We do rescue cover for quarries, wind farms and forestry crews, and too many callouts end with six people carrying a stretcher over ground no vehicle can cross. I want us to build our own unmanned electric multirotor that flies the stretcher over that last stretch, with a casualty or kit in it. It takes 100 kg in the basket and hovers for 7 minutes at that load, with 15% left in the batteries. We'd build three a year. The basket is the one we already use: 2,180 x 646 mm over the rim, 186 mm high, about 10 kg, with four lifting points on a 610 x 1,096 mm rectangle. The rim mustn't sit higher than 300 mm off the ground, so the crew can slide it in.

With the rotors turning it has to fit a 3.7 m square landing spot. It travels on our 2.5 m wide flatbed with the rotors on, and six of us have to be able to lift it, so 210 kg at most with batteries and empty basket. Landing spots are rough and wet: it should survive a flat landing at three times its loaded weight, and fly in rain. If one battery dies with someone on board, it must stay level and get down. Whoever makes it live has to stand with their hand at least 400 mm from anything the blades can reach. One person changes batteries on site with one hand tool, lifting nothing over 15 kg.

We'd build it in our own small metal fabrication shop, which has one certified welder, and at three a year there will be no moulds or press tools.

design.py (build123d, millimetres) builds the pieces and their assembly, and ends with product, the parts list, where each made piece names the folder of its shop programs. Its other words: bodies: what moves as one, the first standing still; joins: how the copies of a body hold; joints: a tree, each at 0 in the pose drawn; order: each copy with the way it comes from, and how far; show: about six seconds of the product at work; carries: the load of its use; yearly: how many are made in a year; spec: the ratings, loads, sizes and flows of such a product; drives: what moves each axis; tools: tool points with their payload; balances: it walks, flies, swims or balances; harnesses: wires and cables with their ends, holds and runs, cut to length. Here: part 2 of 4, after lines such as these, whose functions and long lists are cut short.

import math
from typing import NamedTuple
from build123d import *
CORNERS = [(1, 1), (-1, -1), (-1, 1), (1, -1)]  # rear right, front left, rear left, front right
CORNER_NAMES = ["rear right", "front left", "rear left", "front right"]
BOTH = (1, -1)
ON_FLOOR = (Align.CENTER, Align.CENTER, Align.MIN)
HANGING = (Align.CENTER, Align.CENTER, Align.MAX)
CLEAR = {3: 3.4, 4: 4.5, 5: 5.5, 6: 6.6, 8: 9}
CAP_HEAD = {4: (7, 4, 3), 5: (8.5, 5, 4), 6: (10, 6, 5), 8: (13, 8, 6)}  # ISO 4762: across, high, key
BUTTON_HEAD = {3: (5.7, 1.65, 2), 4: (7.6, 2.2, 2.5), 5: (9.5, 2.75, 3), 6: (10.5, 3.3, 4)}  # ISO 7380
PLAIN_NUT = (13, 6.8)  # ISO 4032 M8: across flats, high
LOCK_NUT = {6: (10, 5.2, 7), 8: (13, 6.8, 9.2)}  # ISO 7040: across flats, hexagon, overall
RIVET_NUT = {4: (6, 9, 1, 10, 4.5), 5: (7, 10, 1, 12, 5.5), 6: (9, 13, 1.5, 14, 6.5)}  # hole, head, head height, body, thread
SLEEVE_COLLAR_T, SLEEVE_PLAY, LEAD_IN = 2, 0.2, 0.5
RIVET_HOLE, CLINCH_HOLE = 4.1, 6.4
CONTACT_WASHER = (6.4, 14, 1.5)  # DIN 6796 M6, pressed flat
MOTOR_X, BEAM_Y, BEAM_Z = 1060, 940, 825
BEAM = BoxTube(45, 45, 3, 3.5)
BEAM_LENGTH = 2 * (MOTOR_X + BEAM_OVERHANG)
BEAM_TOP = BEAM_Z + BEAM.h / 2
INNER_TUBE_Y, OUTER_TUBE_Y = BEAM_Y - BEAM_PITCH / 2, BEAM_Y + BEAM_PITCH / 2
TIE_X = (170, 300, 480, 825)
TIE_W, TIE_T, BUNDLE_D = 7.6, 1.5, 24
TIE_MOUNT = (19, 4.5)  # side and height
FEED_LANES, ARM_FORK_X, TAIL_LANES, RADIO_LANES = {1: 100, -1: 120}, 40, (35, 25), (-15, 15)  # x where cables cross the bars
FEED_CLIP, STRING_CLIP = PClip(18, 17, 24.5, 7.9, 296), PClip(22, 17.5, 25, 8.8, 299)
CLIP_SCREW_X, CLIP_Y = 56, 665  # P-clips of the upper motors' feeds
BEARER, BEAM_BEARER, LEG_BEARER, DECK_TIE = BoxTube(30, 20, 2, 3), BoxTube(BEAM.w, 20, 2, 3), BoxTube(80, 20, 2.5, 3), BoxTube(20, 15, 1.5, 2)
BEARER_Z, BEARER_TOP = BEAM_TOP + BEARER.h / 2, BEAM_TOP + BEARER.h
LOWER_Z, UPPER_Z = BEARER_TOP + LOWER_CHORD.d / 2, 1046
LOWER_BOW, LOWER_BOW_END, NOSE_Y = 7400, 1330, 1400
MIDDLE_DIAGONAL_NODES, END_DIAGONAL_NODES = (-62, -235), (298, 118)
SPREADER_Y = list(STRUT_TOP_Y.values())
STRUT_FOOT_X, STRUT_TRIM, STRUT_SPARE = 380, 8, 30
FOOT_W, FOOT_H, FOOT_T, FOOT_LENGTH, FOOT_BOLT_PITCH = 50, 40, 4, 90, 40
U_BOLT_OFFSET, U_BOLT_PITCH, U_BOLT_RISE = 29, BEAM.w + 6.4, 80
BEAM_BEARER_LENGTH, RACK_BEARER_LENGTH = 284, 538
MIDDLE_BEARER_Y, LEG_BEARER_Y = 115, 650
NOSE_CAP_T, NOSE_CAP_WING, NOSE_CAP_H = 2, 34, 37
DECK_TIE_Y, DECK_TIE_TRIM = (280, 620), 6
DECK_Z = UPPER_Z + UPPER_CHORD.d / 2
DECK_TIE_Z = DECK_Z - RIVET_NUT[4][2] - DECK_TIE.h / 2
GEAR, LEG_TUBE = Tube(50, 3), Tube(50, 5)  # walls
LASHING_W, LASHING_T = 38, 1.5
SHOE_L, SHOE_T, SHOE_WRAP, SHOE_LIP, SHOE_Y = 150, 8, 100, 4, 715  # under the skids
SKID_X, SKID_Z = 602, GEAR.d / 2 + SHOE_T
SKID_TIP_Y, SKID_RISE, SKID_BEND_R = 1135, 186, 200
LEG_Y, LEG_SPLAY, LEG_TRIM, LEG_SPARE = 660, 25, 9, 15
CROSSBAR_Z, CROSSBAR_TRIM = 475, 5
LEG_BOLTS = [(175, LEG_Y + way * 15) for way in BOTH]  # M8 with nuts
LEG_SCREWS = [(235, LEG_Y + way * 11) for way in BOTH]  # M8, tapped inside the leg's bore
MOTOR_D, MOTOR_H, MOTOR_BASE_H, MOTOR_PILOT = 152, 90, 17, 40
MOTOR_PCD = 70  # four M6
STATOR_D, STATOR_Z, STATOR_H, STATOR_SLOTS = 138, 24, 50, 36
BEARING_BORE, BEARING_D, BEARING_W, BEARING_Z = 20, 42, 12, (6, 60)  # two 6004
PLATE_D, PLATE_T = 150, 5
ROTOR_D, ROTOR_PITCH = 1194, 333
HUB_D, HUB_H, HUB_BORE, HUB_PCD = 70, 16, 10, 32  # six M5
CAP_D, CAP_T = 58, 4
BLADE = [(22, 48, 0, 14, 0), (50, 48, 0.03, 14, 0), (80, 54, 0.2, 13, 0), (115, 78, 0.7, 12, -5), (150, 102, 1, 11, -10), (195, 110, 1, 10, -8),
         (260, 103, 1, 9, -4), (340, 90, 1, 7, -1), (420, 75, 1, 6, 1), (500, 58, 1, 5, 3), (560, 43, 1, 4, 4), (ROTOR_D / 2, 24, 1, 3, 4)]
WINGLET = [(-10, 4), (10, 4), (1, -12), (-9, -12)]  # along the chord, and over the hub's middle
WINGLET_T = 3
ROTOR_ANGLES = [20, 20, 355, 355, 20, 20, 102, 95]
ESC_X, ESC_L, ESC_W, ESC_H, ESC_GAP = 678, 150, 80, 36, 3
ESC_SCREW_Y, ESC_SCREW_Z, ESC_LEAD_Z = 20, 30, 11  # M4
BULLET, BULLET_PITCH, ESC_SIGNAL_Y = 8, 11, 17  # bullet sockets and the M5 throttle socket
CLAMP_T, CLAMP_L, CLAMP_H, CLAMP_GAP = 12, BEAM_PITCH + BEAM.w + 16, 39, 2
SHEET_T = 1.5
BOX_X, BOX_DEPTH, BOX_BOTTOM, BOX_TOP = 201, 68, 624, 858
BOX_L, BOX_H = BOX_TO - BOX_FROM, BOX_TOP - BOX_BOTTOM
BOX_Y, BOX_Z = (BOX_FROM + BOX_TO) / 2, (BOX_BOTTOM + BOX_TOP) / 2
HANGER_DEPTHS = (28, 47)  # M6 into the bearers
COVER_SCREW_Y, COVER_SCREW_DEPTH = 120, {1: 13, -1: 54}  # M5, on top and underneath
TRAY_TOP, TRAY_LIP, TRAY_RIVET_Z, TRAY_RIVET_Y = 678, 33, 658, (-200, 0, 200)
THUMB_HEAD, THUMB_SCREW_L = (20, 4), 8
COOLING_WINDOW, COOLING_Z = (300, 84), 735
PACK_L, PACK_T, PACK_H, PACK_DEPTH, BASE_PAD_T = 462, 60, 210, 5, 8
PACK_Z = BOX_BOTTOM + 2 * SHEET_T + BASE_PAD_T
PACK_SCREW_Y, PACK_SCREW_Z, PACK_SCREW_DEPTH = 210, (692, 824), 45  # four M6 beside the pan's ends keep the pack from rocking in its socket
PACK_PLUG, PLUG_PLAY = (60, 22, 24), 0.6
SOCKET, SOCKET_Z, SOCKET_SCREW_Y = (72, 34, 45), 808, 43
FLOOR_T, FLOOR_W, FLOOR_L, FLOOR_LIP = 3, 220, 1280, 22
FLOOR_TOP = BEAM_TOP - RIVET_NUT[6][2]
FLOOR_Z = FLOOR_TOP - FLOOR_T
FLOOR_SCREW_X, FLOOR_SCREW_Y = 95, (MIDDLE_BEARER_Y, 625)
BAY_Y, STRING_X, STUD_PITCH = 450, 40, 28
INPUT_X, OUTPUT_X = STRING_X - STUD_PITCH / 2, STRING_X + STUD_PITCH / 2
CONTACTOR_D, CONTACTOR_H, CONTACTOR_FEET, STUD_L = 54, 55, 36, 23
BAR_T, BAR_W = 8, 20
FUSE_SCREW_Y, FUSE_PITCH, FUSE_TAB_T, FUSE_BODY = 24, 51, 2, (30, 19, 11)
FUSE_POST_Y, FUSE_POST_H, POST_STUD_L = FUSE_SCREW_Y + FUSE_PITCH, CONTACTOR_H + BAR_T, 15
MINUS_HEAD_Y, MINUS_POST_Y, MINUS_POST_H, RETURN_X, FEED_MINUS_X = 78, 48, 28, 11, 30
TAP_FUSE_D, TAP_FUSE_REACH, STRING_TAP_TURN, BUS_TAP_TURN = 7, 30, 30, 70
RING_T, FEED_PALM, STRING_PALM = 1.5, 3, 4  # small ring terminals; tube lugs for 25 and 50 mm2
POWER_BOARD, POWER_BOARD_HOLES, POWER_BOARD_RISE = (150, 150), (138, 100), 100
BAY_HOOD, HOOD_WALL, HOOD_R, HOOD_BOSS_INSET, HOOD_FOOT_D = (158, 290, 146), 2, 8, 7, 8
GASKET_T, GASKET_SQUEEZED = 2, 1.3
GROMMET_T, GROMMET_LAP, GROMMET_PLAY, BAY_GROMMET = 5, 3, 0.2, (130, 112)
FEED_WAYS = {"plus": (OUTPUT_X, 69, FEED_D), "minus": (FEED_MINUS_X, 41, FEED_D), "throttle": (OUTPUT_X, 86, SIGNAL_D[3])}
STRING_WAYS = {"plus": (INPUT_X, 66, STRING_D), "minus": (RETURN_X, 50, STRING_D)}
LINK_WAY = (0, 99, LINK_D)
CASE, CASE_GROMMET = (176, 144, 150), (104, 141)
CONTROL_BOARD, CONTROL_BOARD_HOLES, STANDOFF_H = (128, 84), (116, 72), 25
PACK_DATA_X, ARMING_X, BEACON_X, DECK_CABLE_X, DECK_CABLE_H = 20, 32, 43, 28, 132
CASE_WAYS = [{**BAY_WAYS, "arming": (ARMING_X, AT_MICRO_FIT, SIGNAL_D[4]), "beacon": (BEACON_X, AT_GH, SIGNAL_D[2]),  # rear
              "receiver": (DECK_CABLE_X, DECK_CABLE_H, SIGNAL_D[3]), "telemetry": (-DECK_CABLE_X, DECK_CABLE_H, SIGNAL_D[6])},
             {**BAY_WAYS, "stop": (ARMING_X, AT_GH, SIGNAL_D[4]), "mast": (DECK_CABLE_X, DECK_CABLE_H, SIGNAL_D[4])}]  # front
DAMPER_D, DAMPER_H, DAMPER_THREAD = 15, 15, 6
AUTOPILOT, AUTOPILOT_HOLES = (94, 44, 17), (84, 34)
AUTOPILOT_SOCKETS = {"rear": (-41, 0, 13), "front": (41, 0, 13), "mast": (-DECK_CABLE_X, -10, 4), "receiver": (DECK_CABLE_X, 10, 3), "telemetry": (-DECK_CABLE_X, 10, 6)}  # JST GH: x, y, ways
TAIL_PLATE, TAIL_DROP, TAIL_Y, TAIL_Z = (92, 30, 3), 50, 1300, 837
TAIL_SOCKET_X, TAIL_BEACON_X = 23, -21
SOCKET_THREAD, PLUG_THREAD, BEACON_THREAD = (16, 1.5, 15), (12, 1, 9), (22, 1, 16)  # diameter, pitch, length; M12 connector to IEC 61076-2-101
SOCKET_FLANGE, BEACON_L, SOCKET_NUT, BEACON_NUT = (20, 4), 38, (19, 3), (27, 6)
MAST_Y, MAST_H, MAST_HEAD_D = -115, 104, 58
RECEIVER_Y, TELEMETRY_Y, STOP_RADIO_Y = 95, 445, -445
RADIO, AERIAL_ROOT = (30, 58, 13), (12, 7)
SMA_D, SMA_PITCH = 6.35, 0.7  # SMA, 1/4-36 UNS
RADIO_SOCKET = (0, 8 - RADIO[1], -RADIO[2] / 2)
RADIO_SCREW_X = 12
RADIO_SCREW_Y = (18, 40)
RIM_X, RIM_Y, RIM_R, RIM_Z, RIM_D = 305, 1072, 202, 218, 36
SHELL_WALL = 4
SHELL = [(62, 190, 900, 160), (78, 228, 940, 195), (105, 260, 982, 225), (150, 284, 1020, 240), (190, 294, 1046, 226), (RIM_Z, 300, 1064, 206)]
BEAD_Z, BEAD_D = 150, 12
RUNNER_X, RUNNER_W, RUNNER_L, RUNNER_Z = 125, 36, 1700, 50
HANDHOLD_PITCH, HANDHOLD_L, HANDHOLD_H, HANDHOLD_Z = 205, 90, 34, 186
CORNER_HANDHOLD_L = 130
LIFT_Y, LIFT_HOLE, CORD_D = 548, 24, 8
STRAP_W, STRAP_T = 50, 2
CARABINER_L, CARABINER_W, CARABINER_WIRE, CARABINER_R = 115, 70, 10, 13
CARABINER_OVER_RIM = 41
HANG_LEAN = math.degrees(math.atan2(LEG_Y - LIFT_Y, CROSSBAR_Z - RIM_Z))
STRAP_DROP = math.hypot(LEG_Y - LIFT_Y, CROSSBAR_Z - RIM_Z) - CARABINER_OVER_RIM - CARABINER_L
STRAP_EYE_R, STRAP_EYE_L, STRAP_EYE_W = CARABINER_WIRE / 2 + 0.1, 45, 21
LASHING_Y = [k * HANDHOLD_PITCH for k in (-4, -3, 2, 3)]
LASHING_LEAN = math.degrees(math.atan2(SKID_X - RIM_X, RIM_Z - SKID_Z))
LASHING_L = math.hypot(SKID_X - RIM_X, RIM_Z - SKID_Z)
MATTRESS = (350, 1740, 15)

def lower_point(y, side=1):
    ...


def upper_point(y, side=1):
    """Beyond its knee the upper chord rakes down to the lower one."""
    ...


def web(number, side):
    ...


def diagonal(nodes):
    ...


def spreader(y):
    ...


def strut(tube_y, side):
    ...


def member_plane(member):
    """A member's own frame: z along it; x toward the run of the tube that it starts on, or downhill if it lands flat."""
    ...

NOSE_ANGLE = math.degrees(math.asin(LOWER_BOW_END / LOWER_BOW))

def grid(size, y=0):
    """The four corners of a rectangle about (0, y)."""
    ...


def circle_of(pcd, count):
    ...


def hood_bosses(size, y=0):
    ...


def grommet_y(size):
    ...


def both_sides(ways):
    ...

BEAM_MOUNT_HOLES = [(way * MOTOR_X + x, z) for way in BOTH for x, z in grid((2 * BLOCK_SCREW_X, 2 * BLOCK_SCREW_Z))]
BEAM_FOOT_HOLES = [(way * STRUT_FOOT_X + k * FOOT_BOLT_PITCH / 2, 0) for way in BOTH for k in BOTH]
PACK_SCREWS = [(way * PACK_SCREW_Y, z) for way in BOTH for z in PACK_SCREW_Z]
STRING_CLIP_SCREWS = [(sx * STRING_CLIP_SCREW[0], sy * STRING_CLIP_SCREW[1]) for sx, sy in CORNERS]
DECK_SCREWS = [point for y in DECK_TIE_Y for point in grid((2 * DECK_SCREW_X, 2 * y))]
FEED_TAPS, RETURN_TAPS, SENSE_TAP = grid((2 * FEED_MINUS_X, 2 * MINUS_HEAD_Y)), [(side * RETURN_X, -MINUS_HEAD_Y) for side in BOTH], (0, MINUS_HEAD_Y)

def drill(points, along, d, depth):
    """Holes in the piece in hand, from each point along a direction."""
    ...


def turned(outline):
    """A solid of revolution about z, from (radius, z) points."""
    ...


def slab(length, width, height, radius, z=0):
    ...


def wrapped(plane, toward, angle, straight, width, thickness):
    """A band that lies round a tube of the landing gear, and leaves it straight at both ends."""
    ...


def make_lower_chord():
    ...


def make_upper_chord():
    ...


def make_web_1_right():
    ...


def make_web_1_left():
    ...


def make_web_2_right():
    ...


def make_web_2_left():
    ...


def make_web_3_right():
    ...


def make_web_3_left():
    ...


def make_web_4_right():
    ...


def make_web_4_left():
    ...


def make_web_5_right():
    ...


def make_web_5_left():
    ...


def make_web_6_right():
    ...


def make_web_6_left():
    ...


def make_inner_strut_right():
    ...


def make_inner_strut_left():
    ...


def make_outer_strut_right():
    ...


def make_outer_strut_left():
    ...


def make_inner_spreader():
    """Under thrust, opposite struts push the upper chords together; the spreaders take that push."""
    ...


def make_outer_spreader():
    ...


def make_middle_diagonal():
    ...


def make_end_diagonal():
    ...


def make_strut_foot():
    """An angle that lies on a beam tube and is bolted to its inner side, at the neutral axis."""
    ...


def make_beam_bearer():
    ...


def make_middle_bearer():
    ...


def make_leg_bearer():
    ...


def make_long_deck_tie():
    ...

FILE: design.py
def grommet(size, ways):
    """A rubber wall that grips each cable in a hole of its own; y is the height over the floor."""
    with BuildPart() as wall:
        with BuildSketch():
            with Locations((0, GASKET_SQUEEZED)):
                Rectangle(size[0], size[1] - GASKET_SQUEEZED, align=(Align.CENTER, Align.MIN))
            for x, height, d in ways:
                with Locations((x, height)):
                    Circle(d / 2, mode=Mode.SUBTRACT)
        extrude(amount=GROMMET_T)
    return wall.part


def make_inner_grommet():
    return grommet(BAY_GROMMET, [*both_sides(FEED_WAYS), *both_sides(STRING_WAYS), LINK_WAY])


def make_outer_grommet():
    return grommet(BAY_GROMMET, both_sides(FEED_WAYS))


def make_rear_grommet():
    return grommet(CASE_GROMMET, CASE_WAYS[0].values())


def make_front_grommet():
    return grommet(CASE_GROMMET, CASE_WAYS[1].values())


# ---------------------------------------------------------------- Bought: motors, rotors and controllers

MOTOR_LEAD_X, MOTOR_LEAD_Z = -74, 7


def make_motor_base():
    tube, seat = BEARING_D / 2 + 5, BEARING_D / 2
    top = BEARING_Z[1] + BEARING_W
    with BuildPart() as base:
        add(turned([(17, -3), (MOTOR_PILOT / 2 - 0.7, -3), (MOTOR_PILOT / 2 - 0.2, -2.5), (MOTOR_PILOT / 2 - 0.2, 0), (52, 0), (MOTOR_D / 2 - 1, 12), (MOTOR_D / 2 - 1, MOTOR_BASE_H),
                    (tube, MOTOR_BASE_H), (tube, top), (seat, top), (seat, BEARING_Z[1]), (seat - 2, BEARING_Z[1]), (seat - 2, BEARING_Z[0] + BEARING_W),
                    (seat, BEARING_Z[0] + BEARING_W), (seat, BEARING_Z[0]), (17, BEARING_Z[0])]))
        with PolarLocations(60, 9, 220, 315):  # cooling air
            Box(14, 24, MOTOR_BASE_H, align=ON_FLOOR, mode=Mode.SUBTRACT)
        with Locations((MOTOR_LEAD_X, 0, MOTOR_LEAD_Z + 1)):  # outlet of the three phase leads
            Box(24, 32, 12, align=(Align.MIN, Align.CENTER, Align.CENTER))
        drill([(x, y, 0) for x, y in circle_of(MOTOR_PCD, 4)], (0, 0, 1), 6, 14)
    return base.part


def make_motor_stator():
    with BuildPart() as stator:
        with BuildSketch(Plane.XY.offset(STATOR_Z)):
            Circle(50)
            with PolarLocations(48, STATOR_SLOTS):
                Rectangle(STATOR_D / 2 - 48, 4, align=(Align.MIN, Align.CENTER))
            Circle(BEARING_D / 2 + 5, mode=Mode.SUBTRACT)
            with PolarLocations(37, 10):
                Circle(8, mode=Mode.SUBTRACT)
        extrude(amount=STATOR_H)
    return stator.part


def make_motor_winding():
    with BuildPart() as winding:
        with Locations((0, 0, STATOR_Z + STATOR_H / 2)):
            with PolarLocations(59, STATOR_SLOTS):
                Box(16, 8.4, STATOR_H + 8)
                Box(16, 4.2, STATOR_H, mode=Mode.SUBTRACT)
        add(turned([(47, STATOR_Z - 4), (52, STATOR_Z - 4), (52, STATOR_Z - 1), (47, STATOR_Z - 1)]))  # the wires from coil to coil
    return winding.part


def make_motor_bell():
    r, shaft = MOTOR_D / 2, BEARING_BORE / 2
    top = BEARING_Z[1] + BEARING_W
    spigot = MOTOR_H + HUB_H + CAP_T - 1
    with BuildPart() as bell:
        add(turned([(0, 2), (13, 2), (13, BEARING_Z[0]), (shaft, BEARING_Z[0]), (shaft, top), (13, top), (13, top + 3), (HUB_D / 2, top + 3), (HUB_D / 2 + 4, MOTOR_H - 6),
                    (r - 3, MOTOR_H - 11), (r - 3, MOTOR_BASE_H + 1.5), (r, MOTOR_BASE_H + 1.5), (r, MOTOR_H - 9), (r - 3, MOTOR_H - 6), (HUB_D / 2, MOTOR_H - 2), (HUB_D / 2, MOTOR_H),
                    (HUB_BORE / 2 - 0.05, MOTOR_H), (HUB_BORE / 2 - 0.05, spigot - LEAD_IN), (HUB_BORE / 2 - LEAD_IN, spigot), (0, spigot)]))
        with Locations((0, 0, STATOR_Z)):
            with PolarLocations(STATOR_D / 2 + 1, 42):  # magnets
                Box(4, 8, STATOR_H, align=(Align.MIN, Align.CENTER, Align.MIN))
        with BuildSketch(Plane.XY.offset(MOTOR_H)):
            with PolarLocations(56, 8):  # cooling air
                RectangleRounded(22, 26, 6)
        extrude(amount=-14, mode=Mode.SUBTRACT)
        drill([(x, y, MOTOR_H) for x, y in circle_of(HUB_PCD, 6)], (0, 0, -1), 5, 12)
    return bell.part


def make_bearing_outer_ring():
    """With its balls and seals."""
    return turned([(13.6, 0), (BEARING_D / 2, 0), (BEARING_D / 2, BEARING_W), (13.6, BEARING_W)])


def make_bearing_inner_ring():
    return turned([(BEARING_BORE / 2, 0), (13.5, 0), (13.5, BEARING_W), (BEARING_BORE / 2, BEARING_W)])


def rotor(hand):
    """Two blades on a flat hub, about the hub's middle. Hand 1 lifts when it turns anticlockwise, seen from above."""
    with BuildPart() as blade:
        for radius, chord, share, thick, rise in BLADE:
            angle = share * math.degrees(math.atan(ROTOR_PITCH / (math.tau * radius)))
            foil = [(-0.5, 0.04), (-0.2, 0.36), (0.15, 0.5), (0.42, 0.3), (0.5, 0), (0.42, -0.28), (0.15, -0.42), (-0.2, -0.26), (-0.5, -0.04)]
            with BuildSketch(Plane((radius, 0, rise), (0, 1, 0), (1, 0, 0)).rotated((hand * angle, 0, 0))):
                with BuildLine():
                    skin = Spline(*[(hand * u * chord, v * thick) for u, v in foil])
                    Line(skin @ 1, skin @ 0)
                make_face()
        loft()
        with BuildSketch(Plane.YZ.offset(ROTOR_D / 2 - 0.2)) as winglet:
            Polygon(*[(hand * u, z) for u, z in WINGLET][::-hand], align=None)
            fillet(winglet.vertices().group_by(Axis.Y)[0], 3)
        extrude(amount=-WINGLET_T)
    with BuildPart() as whole:
        Cylinder(HUB_D / 2, HUB_H, rotation=(0, 0, 90))
        with PolarLocations(0, 2):
            add(blade.part)
        Hole(HUB_BORE / 2)
        with Locations(*circle_of(HUB_PCD, 6)):
            Hole(CLEAR[5] / 2)
    return whole.part


def make_anticlockwise_rotor():
    return rotor(1)


def make_clockwise_rotor():
    return rotor(-1)


def make_speed_controller():
    with BuildPart() as case:
        with Locations((0, 0, ESC_GAP / 2)):
            Box(ESC_L, ESC_W, ESC_H, align=ON_FLOOR)
        fillet(case.edges().filter_by(Axis.X), 3)
        with Locations((0, 0, ESC_GAP / 2 + ESC_H)):
            with GridLocations(0, 6.5, 1, 11):  # fins
                Box(ESC_L - 24, 4.5, 12, align=HANGING, mode=Mode.SUBTRACT)
        for way in BOTH:
            drill([(way * ESC_L / 2, side * ESC_SCREW_Y, ESC_SCREW_Z) for side in BOTH], (-way, 0, 0), 4, 10)
        for way, sockets in zip(BOTH, ((-1, 0, 1), (-0.5, 0.5))):  # three phases, two poles
            drill([(way * ESC_L / 2, k * BULLET_PITCH, ESC_LEAD_Z) for k in sockets], (-way, 0, 0), BULLET, 12)
        drill([(-ESC_L / 2, ESC_SIGNAL_Y, ESC_LEAD_Z)], (1, 0, 0), 7, 5)
    return case.part


# ---------------------------------------------------------------- Bought: batteries, switchgear and radios

def make_battery_pack():
    """x points out from the pan's inner wall. Sliding it in plugs it in; four screws through its case draw it home."""
    outer, middle = PACK_DEPTH + PACK_T, COOLING_Z - PACK_Z
    screws = [(SHEET_T + RIVET_NUT[6][2], y, z - PACK_Z) for y, z in PACK_SCREWS]
    with BuildPart() as pack:
        with Locations((PACK_DEPTH + PACK_T / 2, 0)):
            add(slab(PACK_T, PACK_L, PACK_H, 5))
        with Locations(Plane((PACK_DEPTH, 0, SOCKET_Z - PACK_Z), (0, 1, 0), (-1, 0, 0))):
            add(slab(*PACK_PLUG, 3))
        chamfer(pack.edges().group_by(Axis.X)[0], 2)
        with Locations((PACK_DEPTH, 0, middle)):  # cooling fins
            with Locations(*[(0, 0, 8 * k) for k in range(-4, 5)]):
                Box(8, COOLING_WINDOW[0] - 10, 5, mode=Mode.SUBTRACT)
        with Locations(*[(outer, way * COVER_SCREW_Y, PACK_H - 22) for way in BOTH]):  # grips
            Box(8, 90, 20, align=HANGING, mode=Mode.SUBTRACT)
            with Locations((-4, 0, -2)):
                Box(20, 90, 36, align=(Align.MAX, Align.CENTER, Align.CENTER), mode=Mode.SUBTRACT)
        with Locations(*[Plane(point, z_dir=(1, 0, 0)) for point in screws]):
            Cylinder(8, PACK_DEPTH, align=ON_FLOOR)
        drill(screws, (1, 0, 0), 8, outer)
        drill([(PACK_SCREW_DEPTH, y, z) for _, y, z in screws], (1, 0, 0), 14, outer)
    return pack.part


def make_battery_socket():
    """Its mouth lies on z = 0, against the pan; its leads leave at the back."""
    with BuildPart() as socket:
        add(slab(2 * SOCKET_SCREW_Y + 12, SOCKET[1], 8, 4))
        add(slab(*SOCKET, 3))
        add(slab(PACK_PLUG[0] + PLUG_PLAY, PACK_PLUG[1] + PLUG_PLAY, PACK_PLUG[2] - PACK_DEPTH + 1, 3), mode=Mode.SUBTRACT)
        drill([(side * SOCKET_SCREW_Y, 0, 0) for side in BOTH], (0, 0, 1), 4, 8)
    return socket.part


def make_contactor():
    with BuildPart() as contactor:
        Cylinder(CONTACTOR_D / 2, CONTACTOR_H - 3, align=ON_FLOOR)
        fillet(contactor.edges().group_by(Axis.Z)[-1], 2)
        with Locations((0, 0, CONTACTOR_H - 3)):
            Box(2, 36, 18, align=ON_FLOOR)  # barrier between the studs
            with GridLocations(STUD_PITCH, 0, 2, 1):
                Cylinder(8, 3, align=ON_FLOOR)
                Cylinder(4, 3 + STUD_L, align=ON_FLOOR)
        drill([(0, way * CONTACTOR_FEET / 2, 0) for way in BOTH], (0, 0, 1), 6, 11)
    return contactor.part


def make_fuse():
    with BuildPart() as fuse:
        with BuildSketch():
            SlotCenterToCenter(FUSE_PITCH, 16)
            with GridLocations(FUSE_PITCH, 0, 2, 1):
                Circle(CLEAR[6] / 2, mode=Mode.SUBTRACT)
        extrude(amount=FUSE_TAB_T)
        add(slab(*FUSE_BODY, 3, -1))
    return fuse.part


def tap_fuse(stud):
    """A ring terminal with a fuse in its barrel; its lead leaves toward +x."""
    with BuildPart() as fuse:
        Cylinder(stud / 2 + 4, RING_T, align=ON_FLOOR)
        Box(14, 4, RING_T, align=(Align.MIN, Align.CENTER, Align.MIN))
        with Locations(Plane((TAP_FUSE_REACH, 0, TAP_FUSE_D / 2), z_dir=(1, 0, 0))):
            Cylinder(TAP_FUSE_D / 2 - 0.2, 19, rotation=(0, 0, 90), align=HANGING)
        Hole(CLEAR[stud] / 2)
    return fuse.part


def insulator(height):
    with BuildPart() as post:
        Cylinder(10, height, align=ON_FLOOR)
        with BuildSketch(Plane.XY.offset(height / 4)):
            RegularPolygon(11, 6, major_radius=False)
        extrude(amount=height / 2)
        drill([(0, 0, 0)], (0, 0, 1), 6, 11)
    return post.part


def make_fuse_post():
    with BuildPart() as post:
        add(insulator(FUSE_POST_H))
        with Locations((0, 0, FUSE_POST_H)):
            Cylinder(3, POST_STUD_L, align=ON_FLOOR)
    return post.part


def make_bar_post():
    with BuildPart() as post:
        add(insulator(MINUS_POST_H))
        drill([(0, 0, MINUS_POST_H)], (0, 0, -1), 6, 9)
    return post.part


def gh_socket(at, out, row, ways):
    """The mouth of a JST GH socket in the piece in hand."""
    with Locations(Plane(at, row, out)):
        Box(1.25 * ways + 1.5, 4.4, 3.2, align=HANGING, mode=Mode.SUBTRACT)


def make_autopilot():
    with BuildPart() as unit:
        add(slab(*AUTOPILOT, 4))
        add(slab(38, 38, 16, 3, AUTOPILOT[2]))  # the inertial sensors' housing
        drill([(x, y, 0) for x, y in grid(AUTOPILOT_HOLES)], (0, 0, 1), 3, 8)
        for x, y, ways in AUTOPILOT_SOCKETS.values():
            gh_socket((x, y, AUTOPILOT[2]), (0, 0, 1), (0, 1, 0), ways)
    return unit.part


def make_arming_socket():
    """The bracket's face lies on z = 0."""
    (d, _, tail), (bore, _, deep), (across, high) = SOCKET_THREAD, PLUG_THREAD, SOCKET_FLANGE
    return turned([(0, -tail), (d / 2, -tail), (d / 2, 0), (across / 2, 0), (across / 2, high), (bore / 2, high), (bore / 2, high - deep - 1), (0, high - deep - 1)])


def make_arming_plug():
    """Bridges two separate loops, and is locked by its ratcheted coupling screw."""
    d, _, deep = PLUG_THREAD
    with BuildPart() as plug:
        add(turned([(0, -deep), (d / 2, -deep), (d / 2, 0), (7.5, 0), (7.5, 12), (6, 13), (6, 30), (0, 30)]))
        with BuildSketch(Plane.XZ):  # grip, with an eye for its streamer
            with Locations((0, 36)):
                RectangleRounded(20, 22, 6)
                Circle(3, mode=Mode.SUBTRACT)
        extrude(amount=2, both=True)
    return plug.part


def make_beacon():
    d, _, threaded = BEACON_THREAD
    with BuildPart() as lamp:
        add(turned([(0, -BEACON_L), (10, -BEACON_L), (10, -threaded), (d / 2, -threaded), (d / 2, 0), (14.5, 0), (14.5, 16), (0, 16)]))
        fillet(lamp.edges().group_by(Axis.Z)[-1], 6)
    return lamp.part


def make_satellite_mast():
    head = MAST_HEAD_D / 2
    with BuildPart() as mast:
        add(turned([(0, 0), (17, 0), (17, 3), (16, 7), (6, 8), (6, MAST_H - 30), (12, MAST_H - 11), (head, MAST_H - 9), (head, MAST_H - 3), (head - 6, MAST_H), (0, MAST_H)]))
        drill([(side * RADIO_SCREW_X, 0, 0) for side in BOTH], (0, 0, 1), 3, 6)
        gh_socket((0, 0, 0), (0, 0, -1), (0, 1, 0), 4)
    return mast.part


def make_command_receiver():
    with BuildPart() as receiver:
        add(slab(44, 28, 14, 4))
        drill([(side * RADIO_SCREW_X, 0, 0) for side in BOTH], (0, 0, 1), 3, 6)
        for side in BOTH:
            drill([(side * AERIAL_ROOT[0], 0, AERIAL_ROOT[1])], (side, 0, 1), 4, 20)
        gh_socket((0, 0, 0), (0, 0, -1), (0, 1, 0), 3)
    return receiver.part


def make_receiver_aerial():
    return turned([(0, 0), (2, 0), (2, 84), (1, 85), (0, 85)])


def radio_case(ways):
    """Hangs under the deck, its aerial on the z axis and its plug toward -y."""
    with BuildPart() as case:
        with Locations((0, 8 - RADIO[1] / 2, 0)):
            add(slab(*RADIO, 3, -RADIO[2]))
        drill([(0, -back, 0) for back in RADIO_SCREW_Y], (0, 0, -1), 3, 6)
        gh_socket(RADIO_SOCKET, (0, -1, 0), (1, 0, 0), ways)
    return case.part


def make_telemetry_radio():
    with BuildPart() as radio:
        add(radio_case(6))
        Cylinder(SMA_D / 2, 8, align=ON_FLOOR)
    return radio.part


def make_telemetry_whip():
    return turned([(SMA_D / 2, 0), (5, 0), (5, 16), (4, 20), (3.5, 68), (2, 70), (0, 70), (0, 8), (SMA_D / 2, 8)])


def make_stop_receiver():
    """On the stop command its two outputs pull in both stop relays"""
    with BuildPart() as radio:
        add(radio_case(4))
        Cylinder(3.5, 50, align=HANGING)
    return radio.part


# ---------------------------------------------------------------- Bought: basket and rigging

def shell_body(inset):
    with BuildPart() as body:
        for z, half_width, half_length, radius in SHELL:
            with BuildSketch(Plane.XY.offset(z + inset * (z < RIM_Z))):
                RectangleRounded(2 * (half_width - inset), 2 * (half_length - inset), radius - inset)
        loft()
    return body.part


def hoop(z, half_width, half_length, radius, d):
    with BuildPart() as ring:
        with BuildSketch(Plane.XY.offset(z), mode=Mode.PRIVATE) as plan:
            RectangleRounded(2 * half_width, 2 * half_length, radius)
        path = plan.sketch.wire()
        with BuildSketch(Plane(path @ 0, (0, 0, 1), path % 0)):
            Circle(d / 2)
        sweep(path=path)
    return ring.part


def make_basket():
    _, bead_x, bead_y, bead_r = next(row for row in SHELL if row[0] == BEAD_Z)
    with BuildPart() as bead:  # a broken stiffening bead round the shell
        add(hoop(BEAD_Z, bead_x - 1, bead_y - 1, bead_r - 1, BEAD_D))
        with Locations((0, 0, BEAD_Z)):
            with GridLocations(0, HANDHOLD_PITCH, 1, 10):
                Box(3 * RIM_X, 70, 2 * BEAD_D, mode=Mode.SUBTRACT)
            Box(110, 3 * RIM_Y, 2 * BEAD_D, mode=Mode.SUBTRACT)
    with BuildPart() as basket:
        add(shell_body(0))
        add(bead.part)
        with BuildSketch(Plane.XY.offset(RUNNER_Z)):
            with GridLocations(2 * RUNNER_X, 0, 2, 1):
                SlotOverall(RUNNER_L, RUNNER_W, rotation=90)
        extrude(amount=SHELL[0][0] - RUNNER_Z)
        add(shell_body(SHELL_WALL), mode=Mode.SUBTRACT)
        with BuildSketch(Plane.YZ):
            with Locations((0, HANDHOLD_Z)):
                with GridLocations(HANDHOLD_PITCH, 0, 9, 1):
                    SlotOverall(HANDHOLD_L, HANDHOLD_H)
            with Locations(*[(way * LIFT_Y, RIM_Z - RIM_D / 2 - 4) for way in BOTH]):
                Circle(LIFT_HOLE / 2)
        extrude(amount=2 * RIM_X, both=True, mode=Mode.SUBTRACT)
        for sx, sy in CORNERS:
            with BuildSketch(Plane((sx * (bead_x - bead_r), sy * (bead_y - bead_r), HANDHOLD_Z), (sy, -sx, 0), (sx, sy, 0))):
                SlotOverall(CORNER_HANDHOLD_L, HANDHOLD_H)
            extrude(amount=2 * RIM_X, mode=Mode.SUBTRACT)
        add(hoop(RIM_Z, RIM_X, RIM_Y, RIM_R, RIM_D))
    return basket.part


def make_mattress():
    with BuildPart() as pad:
        add(slab(*MATTRESS, 140))
        fillet(pad.edges().group_by(Axis.Z)[-1], 6)
    return pad.part


BELT_Z = BEAD_Z + SHELL_WALL
BELT_HALF = next(row[1] for row in SHELL if row[0] == BEAD_Z) - SHELL_WALL


def make_patient_belt():
    with BuildPart() as belt:
        Box(2 * BELT_HALF, STRAP_W, STRAP_T, align=ON_FLOOR)
        add(slab(70, STRAP_W + 10, 16, 8, -4))  # buckle
    return belt.part

def make_belt_tail():
    """The stiff free end of a belt, standing up from its buckle."""
    with BuildPart() as tail:
        with BuildSketch(Plane.XZ):
            Polygon((-20, 0), (30, 0), (30, 70), (26, 108), (18, 108), (-8, 60), align=None)
        extrude(amount=STRAP_T / 2, both=True)
    return tail.part


def make_lifting_loop():
    """Cord hitched round the rim, with an eye for the carabiner."""
    eye = 12
    with BuildPart() as loop:
        Torus((RIM_D + CORD_D) / 2, CORD_D / 2, rotation=(90, 0, 0))
        with Locations(Rot(-HANG_LEAN, 0, 0) * Pos(0, 0, CARABINER_OVER_RIM + (CARABINER_WIRE + CORD_D) / 2 - eye)):
            Torus(eye, CORD_D / 2 - 0.1, rotation=(0, 90, 0))
    return loop.part


def carabiner_line():
    """The wire's middle: a pear that stands on its narrow end."""
    with BuildSketch(Plane.XZ) as pear:
        Polygon((0, CARABINER_R), (CARABINER_W / 2 - CARABINER_R, CARABINER_L - CARABINER_R), (CARABINER_R - CARABINER_W / 2, CARABINER_L - CARABINER_R), align=None)
        offset(amount=CARABINER_R)
    return pear.sketch.wire()


def make_carabiner():
    line = carabiner_line()
    gate = line.edges().filter_by(GeomType.LINE).sort_by(Axis.X)[-1]
    with BuildPart() as carabiner:
        with BuildSketch(Plane(line @ 0, z_dir=line % 0)):
            Circle(CARABINER_WIRE / 2)
        sweep(path=line)
        with Locations(Plane(gate @ 0.5, z_dir=gate % 0.5)):  # the gate's screw sleeve
            Cylinder(7, 28)
    return carabiner.part


def webbing_eye(d, reach, width):
    """Webbing turned back round a bar on the y axis, and sewn to itself at reach above it."""
    with BuildPart() as eye:
        with BuildSketch(Plane.XZ):
            for radius, length, tip, mode in ((d / 2 + LASHING_T, reach, LASHING_T, Mode.ADD), (d / 2, reach - 2, 0.1, Mode.SUBTRACT)):
                turn = math.asin((radius - tip) / length)
                x, rise = radius * math.cos(turn), radius * math.sin(turn)
                with BuildLine():
                    ThreePointArc((x, rise), (0, -radius), (-x, rise))
                    Polyline((-x, rise), (-tip, length), (tip, length), (x, rise))
                make_face(mode=mode)
        extrude(amount=width / 2, both=True)
    return eye.part


def make_hanging_strap():
    """A sling laid over the crossbar; its two folded eyes hang side by side in the carabiner."""
    middle = GEAR.d / 2 + LASHING_T
    lean, leg = math.degrees(math.asin(middle / STRAP_DROP)), math.sqrt(STRAP_DROP ** 2 - middle ** 2) - STRAP_EYE_L + 1
    with BuildPart() as sling:
        add(wrapped(Plane.YZ, 90, 180 + 2 * lean, leg, STRAP_W, 2 * LASHING_T))
        with Locations(*[Pos(side * (STRAP_EYE_W + 1) / 2, 0, -STRAP_DROP) * Rot(side * lean, 0, 90) for side in BOTH]):
            add(webbing_eye(2 * STRAP_EYE_R, STRAP_EYE_L, STRAP_EYE_W))
    return sling.part


def make_lashing_strap():
    """From an eye round the skid, through a cam buckle, to an eye round the rim; between the eyes it lies a quarter turn over."""
    neck, twist = 62, 36
    with BuildPart() as strap:
        add(webbing_eye(GEAR.d, neck, LASHING_W))
        with Locations(Pos(0, 0, LASHING_L) * Rot(180, 0, 0)):
            add(webbing_eye(RIM_D + 0.3, neck, LASHING_W))
        stations = [(neck + twist * k / 3, 30 * k) for k in range(4)]
        for z, turn in stations + [(LASHING_L - z, turn) for z, turn in reversed(stations)]:
            with BuildSketch(Plane.XY.offset(z)):
                Rectangle(2 * LASHING_T, LASHING_W, rotation=turn)
        loft(ruled=True)
    return strap.part


def make_lashing_buckle():
    with BuildPart() as buckle:
        Box(LASHING_W + 8, 14, 30)
        fillet(buckle.edges().filter_by(Axis.X), 4)
        Box(LASHING_W, 2 * LASHING_T, 30, mode=Mode.SUBTRACT)
    return buckle.part


# ---------------------------------------------------------------- Bought: standard parts

def hex_socket(key, top, depth):
    with BuildPart() as socket:
        with BuildSketch(Plane.XY.offset(top)):
            RegularPolygon(key / 2, 6, major_radius=False)
        extrude(amount=-depth)
    return socket.part


def cap_screw(d, length):
    across, high, key = CAP_HEAD[d]
    with BuildPart() as screw:
        add(turned([(0, -length), (0.4 * d, -length), (d / 2, 0.1 * d - length), (d / 2, 0), (across / 2, 0), (across / 2, 0.9 * high), (0.45 * across, high), (0, high)]))
        add(hex_socket(key, high, 0.55 * high), mode=Mode.SUBTRACT)
    return screw.part


def button_screw(d, length):
    across, high, key = BUTTON_HEAD[d]
    with BuildPart() as screw:
        with BuildSketch(Plane.XZ):
            with BuildLine():
                Polyline((0.62 * key, high), (0, high), (0, -length), (0.4 * d, -length), (d / 2, 0.1 * d - length), (d / 2, 0), (across / 2, 0), (across / 2, 0.15 * high))
                RadiusArc((across / 2, 0.15 * high), (0.62 * key, high), -0.6 * across)
            make_face()
        revolve(axis=Axis.Z)
        add(hex_socket(key, high, 0.6 * high), mode=Mode.SUBTRACT)
    return screw.part


def make_cover_screw():
    across, high = THUMB_HEAD
    with BuildPart() as screw:
        add(turned([(0, -THUMB_SCREW_L), (2, -THUMB_SCREW_L), (2.5, LEAD_IN - THUMB_SCREW_L), (2.5, 0), (across / 2, 0), (across / 2, high), (0, high)]))
        with PolarLocations(across / 2, 24, 7.5):  # knurl
            Box(1, 1, high, rotation=(0, 0, 45), align=ON_FLOOR, mode=Mode.SUBTRACT)
    return screw.part


def hexagon(flats, height):
    with BuildPart() as bar:
        with BuildSketch():
            RegularPolygon(flats / 2, 6, major_radius=False)
        extrude(amount=height)
    return bar.part


def lock_nut(d):
    flats, high, overall = LOCK_NUT[d]
    with BuildPart() as nut:
        add(hexagon(flats, high))
        Cylinder(0.46 * flats, overall, align=ON_FLOOR)
        Hole(d / 2)
    return nut.part


def plain_nut(size, d):
    with BuildPart() as nut:
        add(hexagon(*size))
        Hole(d / 2)
    return nut.part


def rivet_nut(d):
    # Setting bulges the body behind the wall; it is drawn straight
    hole, head, high, body, thread = RIVET_NUT[d]
    return turned([(0.6 * d, high), (head / 2, high), (head / 2, 0), (hole / 2, 0), (hole / 2, 0.4 - body), (hole / 2 - 0.4, -body), (d / 2, -body), (d / 2, thread - body), (0.6 * d, thread - body)])


def make_clinch_nut():
    return turned([(2.5, -0.9), (CLINCH_HOLE / 2, -0.9), (CLINCH_HOLE / 2, 0), (4.35, 0), (4.35, 2), (2.5, 2)])


def washer(bore, outside, thickness):
    return turned([(bore / 2, 0), (outside / 2, 0), (outside / 2, thickness), (bore / 2, thickness)])


def make_hood_insert():
    return turned([(2, 0), (2.5, 0), (2.5, -8), (2, -8)])


def make_tray_rivet():
    grip = 2 * SHEET_T
    with BuildPart() as rivet:
        with BuildSketch(Plane.XZ):
            with BuildLine():
                RadiusArc((0, 2.4), (3.5, 0), 3.9)
                Polyline((3.5, 0), (2, 0), (2, -grip), (3.5, -grip))
                RadiusArc((3.5, -grip), (0, -grip - 2.4), 3.9)
                Line((0, -grip - 2.4), (0, 2.4))
            make_face()
        revolve(axis=Axis.Z)
    return rivet.part


P_CLIP_W = 15  # width of the steel band
P_CLIP_T = 1  # thickness of the band
P_CLIP_LINER = 1.8  # thickness of the rubber under the band
P_CLIP_BEND = 1.5  # inner radius of the upper leg's bend
P_CLIP_HOLE = 6.4  # screw hole
P_CLIP_WIDE = 17.4  # width over the rubber
P_CLIP_LEGS = 2 * P_CLIP_T + 0.2  # both legs under the washer


def p_clip_band(clip):
    r, b = clip.d / 2 + P_CLIP_LINER + P_CLIP_T / 2, P_CLIP_BEND + P_CLIP_T / 2  # to the middle of the band: the loop, the upper leg's bend
    zl, zu = r + P_CLIP_T / 2, 1.5 * P_CLIP_T + 0.2
    fall = math.asin((zl - zu - b) / (r + b))
    xb = (r + b) * math.cos(fall)
    deg = math.degrees(fall)
    with BuildPart() as band:
        with BuildLine(Plane.XZ) as path:
            Line((clip.end, P_CLIP_T / 2), (0, P_CLIP_T / 2))
            CenterArc((0, zl), r, -90, -270 - deg)
            CenterArc((xb, zu + b), b, 180 - deg, 90 + deg)
            Line((xb, zu), (clip.end, zu))
        with BuildSketch(Plane(origin=(clip.end, 0, P_CLIP_T / 2), x_dir=(0, 1, 0), z_dir=(-1, 0, 0))):
            Rectangle(P_CLIP_W, P_CLIP_T)
        sweep(path=path.line)
        with Locations((clip.screw, 0)):
            Cylinder(P_CLIP_HOLE / 2, 10, mode=Mode.SUBTRACT)
        fillet(band.edges().filter_by(Axis.Z).group_by(Axis.X)[-1], 0.4 * P_CLIP_W)  # the legs' rounded ends
    return band.part


def p_clip_liner(clip):
    r = clip.d / 2 + P_CLIP_LINER  # the band's inside
    zl = r + P_CLIP_T
    with BuildPart() as liner:
        with BuildSketch(Plane.YZ) as channel:  # a channel that grips the band's edges
            with Locations((0, (P_CLIP_T + P_CLIP_LINER - 0.8) / 2)):
                Rectangle(P_CLIP_WIDE, P_CLIP_T + P_CLIP_LINER + 0.8)
            with Locations((0, P_CLIP_T / 2)):
                Rectangle(P_CLIP_W + 0.1, P_CLIP_T + 0.1, mode=Mode.SUBTRACT)
            with Locations((0, -0.5)):
                Rectangle(P_CLIP_W - 4, 1.2, mode=Mode.SUBTRACT)
        extrude(amount=clip.run)
        revolve(channel.sketch, axis=Axis((0, 0, zl), (0, 1, 0)), revolution_arc=clip.arc)
        split(bisect_by=Plane.XY)  # the screw presses the lips flat on the face below
    return liner.part


def standoff(height, stud=0):
    with BuildPart() as post:
        add(hexagon(7, height))
        drill([(0, 0, height)], (0, 0, -1), 4, 11)
        if stud:
            Cylinder(2, stud, align=HANGING)
        else:
            drill([(0, 0, 0)], (0, 0, 1), 4, 11)
    return post.part


def make_damper():
    with BuildPart() as damper:
        Cylinder(DAMPER_D / 2, DAMPER_H, align=ON_FLOOR)
        Cylinder(2, 10, align=HANGING)
        drill([(0, 0, DAMPER_H)], (0, 0, -1), 4, DAMPER_THREAD)
    return damper.part


def make_u_bolt():
    """Square U-bolt M6; its bow bears on z = 0."""
    half = U_BOLT_PITCH / 2
    with BuildPart() as bolt:
        with BuildLine(Plane.YZ):
            FilletPolyline((half, U_BOLT_RISE), (half, -3), (-half, -3), (-half, U_BOLT_RISE), radius=6)
        with BuildSketch(Plane((0, half, U_BOLT_RISE))):
            Circle(3)
        sweep()
    return bolt.part


PLUG_DEPTH, PLUG_SKIN, RIB_H, RIB_T, RIB_Z = 13, 1.6, 1.2, 0.9, (-3, -6, -9, -12)  # the ribs are 1 mm higher than drawn, and fold back in the tube


def box_plug(section):
    width, height = section.w - 2 * section.wall, section.h - 2 * section.wall
    with BuildPart() as plug:
        add(slab(section.w, section.h, 4, section.r))
        fillet(plug.edges().group_by(Axis.Z)[-1], 2)
        for z in RIB_Z:
            add(slab(width, height, RIB_T, 1, z))
        for inset, mode in ((RIB_H, Mode.ADD), (RIB_H + PLUG_SKIN, Mode.SUBTRACT)):
            add(slab(width - 2 * inset, height - 2 * inset, PLUG_DEPTH, 1, -PLUG_DEPTH), mode=mode)
    return plug.part


def make_skid_plug():
    bore = GEAR.d / 2 - GEAR.wall
    sleeve, hollow = bore - RIB_H, bore - RIB_H - PLUG_SKIN
    ribs = [corner for z in RIB_Z for corner in ((sleeve, z + RIB_T), (bore, z + RIB_T), (bore, z), (sleeve, z))]
    with BuildPart() as plug:
        add(turned([(0, 10), (GEAR.d / 2, 10), (GEAR.d / 2, 0), (sleeve, 0), *ribs, (sleeve, -PLUG_DEPTH), (hollow, -PLUG_DEPTH), (hollow, 4), (0, 4)]))
        fillet(plug.edges().group_by(Axis.Z)[-1], 8)
    return plug.part


def make_tie_mount():
    side, height = TIE_MOUNT
    with BuildPart() as mount:
        add(slab(side, side, 1.5, 2))
        Box(4, 9, height, align=ON_FLOOR)
        with Locations((0, 0, 1.5)):
            Box(4, 5.5, 2, align=ON_FLOOR, mode=Mode.SUBTRACT)
    return mount.part


def make_beam_tie():
    """Drawn round a beam tube and the cable bundle on its -y side."""
    centre, corner = -(BEAM.w + BUNDLE_D) / 2, BEAM.r - BEAM.w / 2
    rise = BEAM.h / 2 - BEAM.r
    lean = math.atan2(rise, corner - centre) + math.acos((BUNDLE_D / 2 - BEAM.r) / math.hypot(rise, corner - centre))
    with BuildPart() as tie:
        with BuildSketch(Plane.YZ):
            for grow, mode in ((TIE_T, Mode.ADD), (0, Mode.SUBTRACT)):
                big, small = BUNDLE_D / 2 + grow, BEAM.r + grow
                on_bundle, on_tube = (centre + big * math.cos(lean), big * math.sin(lean)), (corner + small * math.cos(lean), rise + small * math.sin(lean))
                with BuildLine() as half:
                    RadiusArc((centre - big, 0), on_bundle, big)
                    Line(on_bundle, on_tube)
                    RadiusArc(on_tube, (corner, rise + small), small)
                    Line((corner, rise + small), (-corner, rise + small))
                    RadiusArc((-corner, rise + small), (small - corner, rise), small)
                    Line((small - corner, rise), (small - corner, 0))
                    mirror(half.edges(), Plane.XZ)
                make_face(mode=mode)
        extrude(amount=TIE_W / 2, both=True)
        with Locations((0, centre - BUNDLE_D / 2 - 1, 0)):  # ratchet head
            Box(TIE_W + 4, 8, 12, align=(Align.CENTER, Align.MAX, Align.CENTER))
    return tie.part


# ---------------------------------------------------------------- Where the copies stand

UP, DOWN = (0, 0, 1), (0, 0, -1)
FLIP = Rot(180, 0, 0)


def facing(point, way):
    """At a point, with z along a direction."""
    return Plane(point, z_dir=way).location


def on_each(frames, *places):
    return [frame * place for frame in frames for place in places]


def level(points, z, way=UP):
    return [Pos(x, y, z) * (Location() if way == UP else FLIP) for x, y in points]


def tube_ends(length, y=0, z=0):
    return [Plane((way * length / 2, y, z), (0, 1, 0), (way, 0, 0)).location for way in BOTH]


def upright(y):
    """A grommet that stands across the floor at y."""
    return Pos(0, y + GROMMET_T / 2, FLOOR_TOP) * Plane.XZ.location


def copies(piece, places):
    return [place * piece for place in places]


ENDS = [Rot(0, 0, 0), Rot(0, 0, 180)]  # the front half is the rear half, turned round
NOSE_CAPS = on_each(ENDS, Pos(0, NOSE_Y - lower_point(NOSE_Y).X * math.tan(math.radians(NOSE_ANGLE)), LOWER_Z) * Rot(0, 0, 180 + NOSE_ANGLE) * Rot(90, 0, 0)
                    * Pos(-2 * NOSE_CAP_T * math.tan(math.radians(NOSE_ANGLE)), 0, 0))
STRUT_FEET = [Pos(sx * STRUT_FOOT_X, sy * y, BEAM_TOP + FOOT_T) * Rot(0, 0, 0 if sy * (y - BEAM_Y) > 0 else 180) * Pos(0, -BEAM.w / 2 - FOOT_T, 0) * Rot(0, 180, 0)
              for y in (INNER_TUBE_Y, OUTER_TUBE_Y) for sx, sy in CORNERS]
MIDDLE_BEARERS = on_each(ENDS, Pos(0, MIDDLE_BEARER_Y, BEARER_Z))
BEAM_BEARERS = [frame * Pos(0, y, BEARER_Z) for y in (INNER_TUBE_Y, OUTER_TUBE_Y) for frame in ENDS]
BEARER_PLUGS, BEAM_BEARER_PLUGS = on_each(MIDDLE_BEARERS, *tube_ends(RACK_BEARER_LENGTH)), on_each(BEAM_BEARERS, *tube_ends(BEAM_BEARER_LENGTH))
LEG_BEARER_PLUGS = on_each(ENDS, *tube_ends(RACK_BEARER_LENGTH, LEG_BEARER_Y, BEARER_Z))
FLOOR_NUTS = on_each(ENDS, *level([(side * FLOOR_SCREW_X, y) for side in BOTH for y in FLOOR_SCREW_Y], BEAM_TOP, DOWN))
CLIP_NUTS = [Pos(sx * CLIP_SCREW_X, sy * CLIP_Y, BEARER_TOP) * Rot(0, 0, 90 - 90 * sx) for sx, sy in CORNERS]
CLIPS = on_each(CLIP_NUTS, Pos(-FEED_CLIP.screw, 0, RIVET_NUT[5][2]))
STRING_CLIP_NUTS = [Pos(x, y, FLOOR_Z) * Rot(0, 0, 90 - math.copysign(90, x)) * FLIP for x, y in STRING_CLIP_SCREWS]
STRING_CLIPS = on_each(STRING_CLIP_NUTS, Pos(-STRING_CLIP.screw, 0, 0))
CLIP_WASHERS = on_each(CLIP_NUTS, Pos(0, 0, RIVET_NUT[5][2] + P_CLIP_LEGS)) + on_each(STRING_CLIP_NUTS, Pos(0, 0, P_CLIP_LEGS))
DECK_NUTS = level(DECK_SCREWS, DECK_Z - RIVET_NUT[4][2])

LEG_FRAMES = [Pos(0, sy * LEG_Y, 0) * Rot(0, 0, 90 - 90 * sx) * Pos(0, -LEG_Y, 0) for sx, sy in CORNERS]
SKIDS = on_each(ENDS, Pos(SKID_X, 0, SKID_Z))
SKID_TIPS = {way: [facing((side * SKID_X, way * SKID_TIP_Y, SKID_Z + SKID_RISE), (0, way, 1)) for side in BOTH] for way in BOTH}
SKID_SHOES = on_each(SKIDS, *[Pos(0, way * SHOE_Y, 0) for way in BOTH])
BOLT_SLEEVES, SCREW_SLEEVES = (on_each(LEG_FRAMES, *level(points, BEARER_TOP, DOWN)) for points in (LEG_BOLTS, LEG_SCREWS))

BEAM_TUBES = on_each(ENDS, Pos(0, OUTER_TUBE_Y, BEAM_Z), Pos(0, INNER_TUBE_Y, BEAM_Z) * Rot(0, 0, 180))
BEAM_PLUGS = on_each(BEAM_TUBES, *tube_ends(BEAM_LENGTH))
FOOT_SLEEVES = on_each(BEAM_TUBES, *[facing((x, BEAM.w / 2, z), (0, -1, 0)) for x, z in BEAM_FOOT_HOLES])
MOUNT_SLEEVES = on_each(BEAM_TUBES, *[facing((x, BEAM.w / 2, z), (0, -1, 0)) for x, z in BEAM_MOUNT_HOLES])
OVER_SLEEVE = Pos(0, 0, -SLEEVE_COLLAR_T) * FLIP
U_BOLTS = [Pos(sx * (lower_point(y).X + way * U_BOLT_OFFSET), sy * y, BEARER_TOP) * FLIP for sx, sy in CORNERS for y in (INNER_TUBE_Y, OUTER_TUBE_Y) for way in BOTH]
SADDLE_PLATES = on_each(U_BOLTS, Pos(0, 0, BEAM.h + BEARER.h))
BEAM_TIES = [Pos(sx * x, sy * OUTER_TUBE_Y, BEAM_Z) * Rot(0, 0, 90 - 90 * sy) for sx, sy in CORNERS for x in TIE_X]

ARMS = [Pos(0, sy * BEAM_Y, BEAM_Z) * Rot(0, 0, 90 - 90 * sx) for sx, sy in CORNERS]  # x points out along the arm
DRIVES = on_each(ARMS, Location(), FLIP)  # upper, lower
DRIVE_NAMES = [f"{corner} {deck}" for corner in CORNER_NAMES for deck in ("upper", "lower")]
DRIVE_HANDS = [-sx * sy * way for sx, sy in CORNERS for way in BOTH]
MOTORS = on_each(DRIVES, Pos(MOTOR_X, 0, BEAM.h / 2 + PLATE_T))
MOTOR_BLOCKS = on_each(MOTORS, Pos(0, 0, -PLATE_T) * FLIP)
BELLS = [Pos(motor.position) * Rot(0, 0, angle) * Rot(180 * (k % 2), 0, 0) for k, (motor, angle) in enumerate(zip(MOTORS, ROTOR_ANGLES))]
ROTORS = [Pos((bell * Pos(0, 0, MOTOR_H + HUB_H / 2)).position) * Rot(0, 0, angle) for bell, angle in zip(BELLS, ROTOR_ANGLES)]
CONTROLLERS = on_each(DRIVES, Pos(ESC_X, 0, 0))
CLAMPS = on_each(CONTROLLERS, *[Plane.YZ.offset(x).location for x in (ESC_L / 2, -ESC_L / 2 - CLAMP_T)])

BOXES = [Pos(sx * BOX_X, sy * BOX_Y, 0) * Rot(0, 0, 90 - 90 * sx) for sx, sy in CORNERS]  # x points out from the inner wall
HANGERS = on_each(BOXES, *[facing((depth, way * BOX_L / 2, BEARER_Z), (0, -way, 0)) for way in BOTH for depth in HANGER_DEPTHS])
COVER_SCREWS = on_each(BOXES, *[facing((COVER_SCREW_DEPTH[way], k * COVER_SCREW_Y, BOX_Z + way * BOX_H / 2), (0, 0, way)) for way in BOTH for k in BOTH])
SHIMS = on_each(BOXES, *[Plane((sum(HANGER_DEPTHS) / 2, way * BOX_L / 2, BEARER_Z), (1, 0, 0), (0, way, 0)).location for way in BOTH])
PACK_NUTS = on_each(BOXES, *[facing((SHEET_T, y, z), (1, 0, 0)) for y, z in PACK_SCREWS])
PACK_WASHERS = on_each(PACK_NUTS, Pos(0, 0, PACK_SCREW_DEPTH - SHEET_T))
TRAY_RIVETS = on_each(BOXES, *[facing((SHEET_T, y, TRAY_RIVET_Z), (1, 0, 0)) for y in TRAY_RIVET_Y])
SOCKET_SCREWS = on_each(BOXES, *[facing((SHEET_T, way * SOCKET_SCREW_Y, SOCKET_Z), (1, 0, 0)) for way in BOTH])

STUD_Z, MINUS_BAR_Z = FLOOR_TOP + CONTACTOR_H, FLOOR_TOP + MINUS_POST_H
FUSE_TOP, MINUS_BAR_TOP = STUD_Z + BAR_T + FUSE_TAB_T, MINUS_BAR_Z + BAR_T
BAYS = on_each(ENDS, Pos(0, BAY_Y, 0))
PLUS_BARS = on_each(BAYS, *[Pos(side * OUTPUT_X, 0, STUD_Z) for side in BOTH])
FUSES = on_each(PLUS_BARS, *[Pos(0, way * (FUSE_SCREW_Y + FUSE_PITCH / 2), BAR_T) * Rot(0, 0, 90) for way in BOTH])
# Power lugs and fuse tabs lie copper to copper; the small rings of the taps lie on top, those of the strings over the lug's own nut
STRING_TAPS = on_each(BAYS, *[Pos(side * INPUT_X, 0, STUD_Z + STRING_PALM + PLAIN_NUT[1]) * Rot(0, 0, 90 + side * STRING_TAP_TURN) for side in BOTH])
BUS_TAPS = on_each(BAYS, *[Pos(side * OUTPUT_X, FUSE_SCREW_Y, FUSE_TOP) * Rot(0, 0, 90 + side * BUS_TAP_TURN) for side in BOTH])
FUSE_SEATS = on_each(BUS_TAPS, Pos(0, 0, RING_T)) + on_each(PLUS_BARS, Pos(0, -FUSE_SCREW_Y, BAR_T + FUSE_TAB_T))
LUG_SEATS = on_each(BAYS, *level(FEED_TAPS, MINUS_BAR_TOP + FEED_PALM), *level(RETURN_TAPS, MINUS_BAR_TOP + STRING_PALM))
ON_WASHER = Pos(0, 0, CONTACT_WASHER[2])
BAY_STANDOFFS = on_each(BAYS, *level(grid(POWER_BOARD_HOLES), FLOOR_TOP))
BAY_GROMMETS = {way: on_each(BAYS, upright(way * grommet_y(BAY_HOOD))) for way in BOTH}  # outer, inner
CASE_GROMMETS = on_each(ENDS, upright(grommet_y(CASE)))
CASE_STANDOFFS = level(grid(CONTROL_BOARD_HOLES), FLOOR_TOP)
HOOD_BOSSES = on_each(ENDS, *level(hood_bosses(BAY_HOOD, BAY_Y), FLOOR_TOP)) + level(hood_bosses(CASE), FLOOR_TOP)
TELEMETRY, STOP_RADIO = Pos(0, TELEMETRY_Y, DECK_Z), Pos(0, STOP_RADIO_Y, DECK_Z) * Rot(0, 0, 180)
DECK_TIES = ["Long deck tie", "Short deck tie"]
TIE_BARS = {"Middle bearer": Pos(0, MIDDLE_BEARER_Y, BEARER_TOP), "Beam bearer": Pos(0, INNER_TUBE_Y, BEARER_TOP),
            **{bar: Pos(0, y, DECK_TIE_Z - DECK_TIE.h / 2) * FLIP for bar, y in zip(DECK_TIES, DECK_TIE_Y)}}
TIE_SEATS = [*[("Middle bearer", bay, x) for bay in range(2) for x in (0, *[side * x for x in (PACK_DATA_X, *FEED_LANES.values()) for side in BOTH])],
             *[("Beam bearer", bay, side * ARM_FORK_X) for bay in range(2) for side in BOTH],
             *[(bar, 0, x) for bar, x in zip(DECK_TIES, TAIL_LANES)], *[(DECK_TIES[0], bay, x) for bay, x in enumerate(RADIO_LANES)]]
TIE_MOUNTS = [ENDS[bay] * Pos(x, 0, 0) * TIE_BARS[bar] for bar, bay, x in TIE_SEATS]
ARMING_POINT, BEACON = (facing((x, TAIL_Y, TAIL_Z), (0, 1, 0)) for x in (TAIL_SOCKET_X, TAIL_BEACON_X))
BEHIND_BRACKET = Pos(0, 0, -TAIL_PLATE[2]) * FLIP
UNDER_FLOOR = Pos(0, 0, -FLOOR_T) * FLIP

HANGS = [Pos(sx * RIM_X, sy * LEG_Y, CROSSBAR_Z) * Rot(-sy * HANG_LEAN, 0, 0) * Rot(0, 0, 90 + 90 * sy) for sx, sy in CORNERS]
LASHINGS = on_each(ENDS, *[Pos(SKID_X, y, SKID_Z) * Rot(0, -LASHING_LEAN, 0) for y in LASHING_Y])

if __name__ == "__main__":
    assembly = Compound(children=[
        *copies(make_lower_chord(), on_each(ENDS, Pos(lower_point(0)))),  # Lower chord
        *copies(make_upper_chord(), on_each(ENDS, Pos(upper_point(0)))),  # Upper chord
        *copies(make_web_1_right(), on_each(ENDS, member_plane(web(1, 1)).location)),  # Web 1 right
        *copies(make_web_1_left(), on_each(ENDS, member_plane(web(1, -1)).location)),  # Web 1 left
        *copies(make_web_2_right(), on_each(ENDS, member_plane(web(2, 1)).location)),  # Web 2 right
        *copies(make_web_2_left(), on_each(ENDS, member_plane(web(2, -1)).location)),  # Web 2 left
        *copies(make_web_3_right(), on_each(ENDS, member_plane(web(3, 1)).location)),  # Web 3 right
        *copies(make_web_3_left(), on_each(ENDS, member_plane(web(3, -1)).location)),  # Web 3 left
        *copies(make_web_4_right(), on_each(ENDS, member_plane(web(4, 1)).location)),  # Web 4 right
        *copies(make_web_4_left(), on_each(ENDS, member_plane(web(4, -1)).location)),  # Web 4 left
        *copies(make_web_5_right(), on_each(ENDS, member_plane(web(5, 1)).location)),  # Web 5 right
        *copies(make_web_5_left(), on_each(ENDS, member_plane(web(5, -1)).location)),  # Web 5 left
        *copies(make_web_6_right(), on_each(ENDS, member_plane(web(6, 1)).location)),  # Web 6 right
        *copies(make_web_6_left(), on_each(ENDS, member_plane(web(6, -1)).location)),  # Web 6 left
        *copies(make_inner_strut_right(), on_each(ENDS, member_plane(strut(INNER_TUBE_Y, 1)).location)),  # Inner strut right
        *copies(make_inner_strut_left(), on_each(ENDS, member_plane(strut(INNER_TUBE_Y, -1)).location)),  # Inner strut left
        *copies(make_outer_strut_right(), on_each(ENDS, member_plane(strut(OUTER_TUBE_Y, 1)).location)),  # Outer strut right
        *copies(make_outer_strut_left(), on_each(ENDS, member_plane(strut(OUTER_TUBE_Y, -1)).location)),  # Outer strut left
        *copies(make_inner_spreader(), on_each(ENDS, member_plane(spreader(SPREADER_Y[0])).location)),  # Inner spreader
        *copies(make_outer_spreader(), on_each(ENDS, member_plane(spreader(SPREADER_Y[1])).location)),  # Outer spreader
        *copies(make_middle_diagonal(), on_each(ENDS, member_plane(diagonal(MIDDLE_DIAGONAL_NODES)).location)),  # Middle diagonal
        *copies(make_end_diagonal(), on_each(ENDS, member_plane(diagonal(END_DIAGONAL_NODES)).location)),  # End diagonal
        *copies(make_strut_foot(), STRUT_FEET),  # Strut foot
        *copies(make_middle_bearer(), MIDDLE_BEARERS),  # Middle bearer
        *copies(make_leg_bearer(), on_each(ENDS, Pos(0, LEG_BEARER_Y, BEARER_Z))),  # Leg bearer
        *copies(make_beam_bearer(), BEAM_BEARERS),  # Beam bearer
        *copies(make_long_deck_tie(), on_each(ENDS, Pos(0, DECK_TIE_Y[0], DECK_TIE_Z))),  # Long deck tie
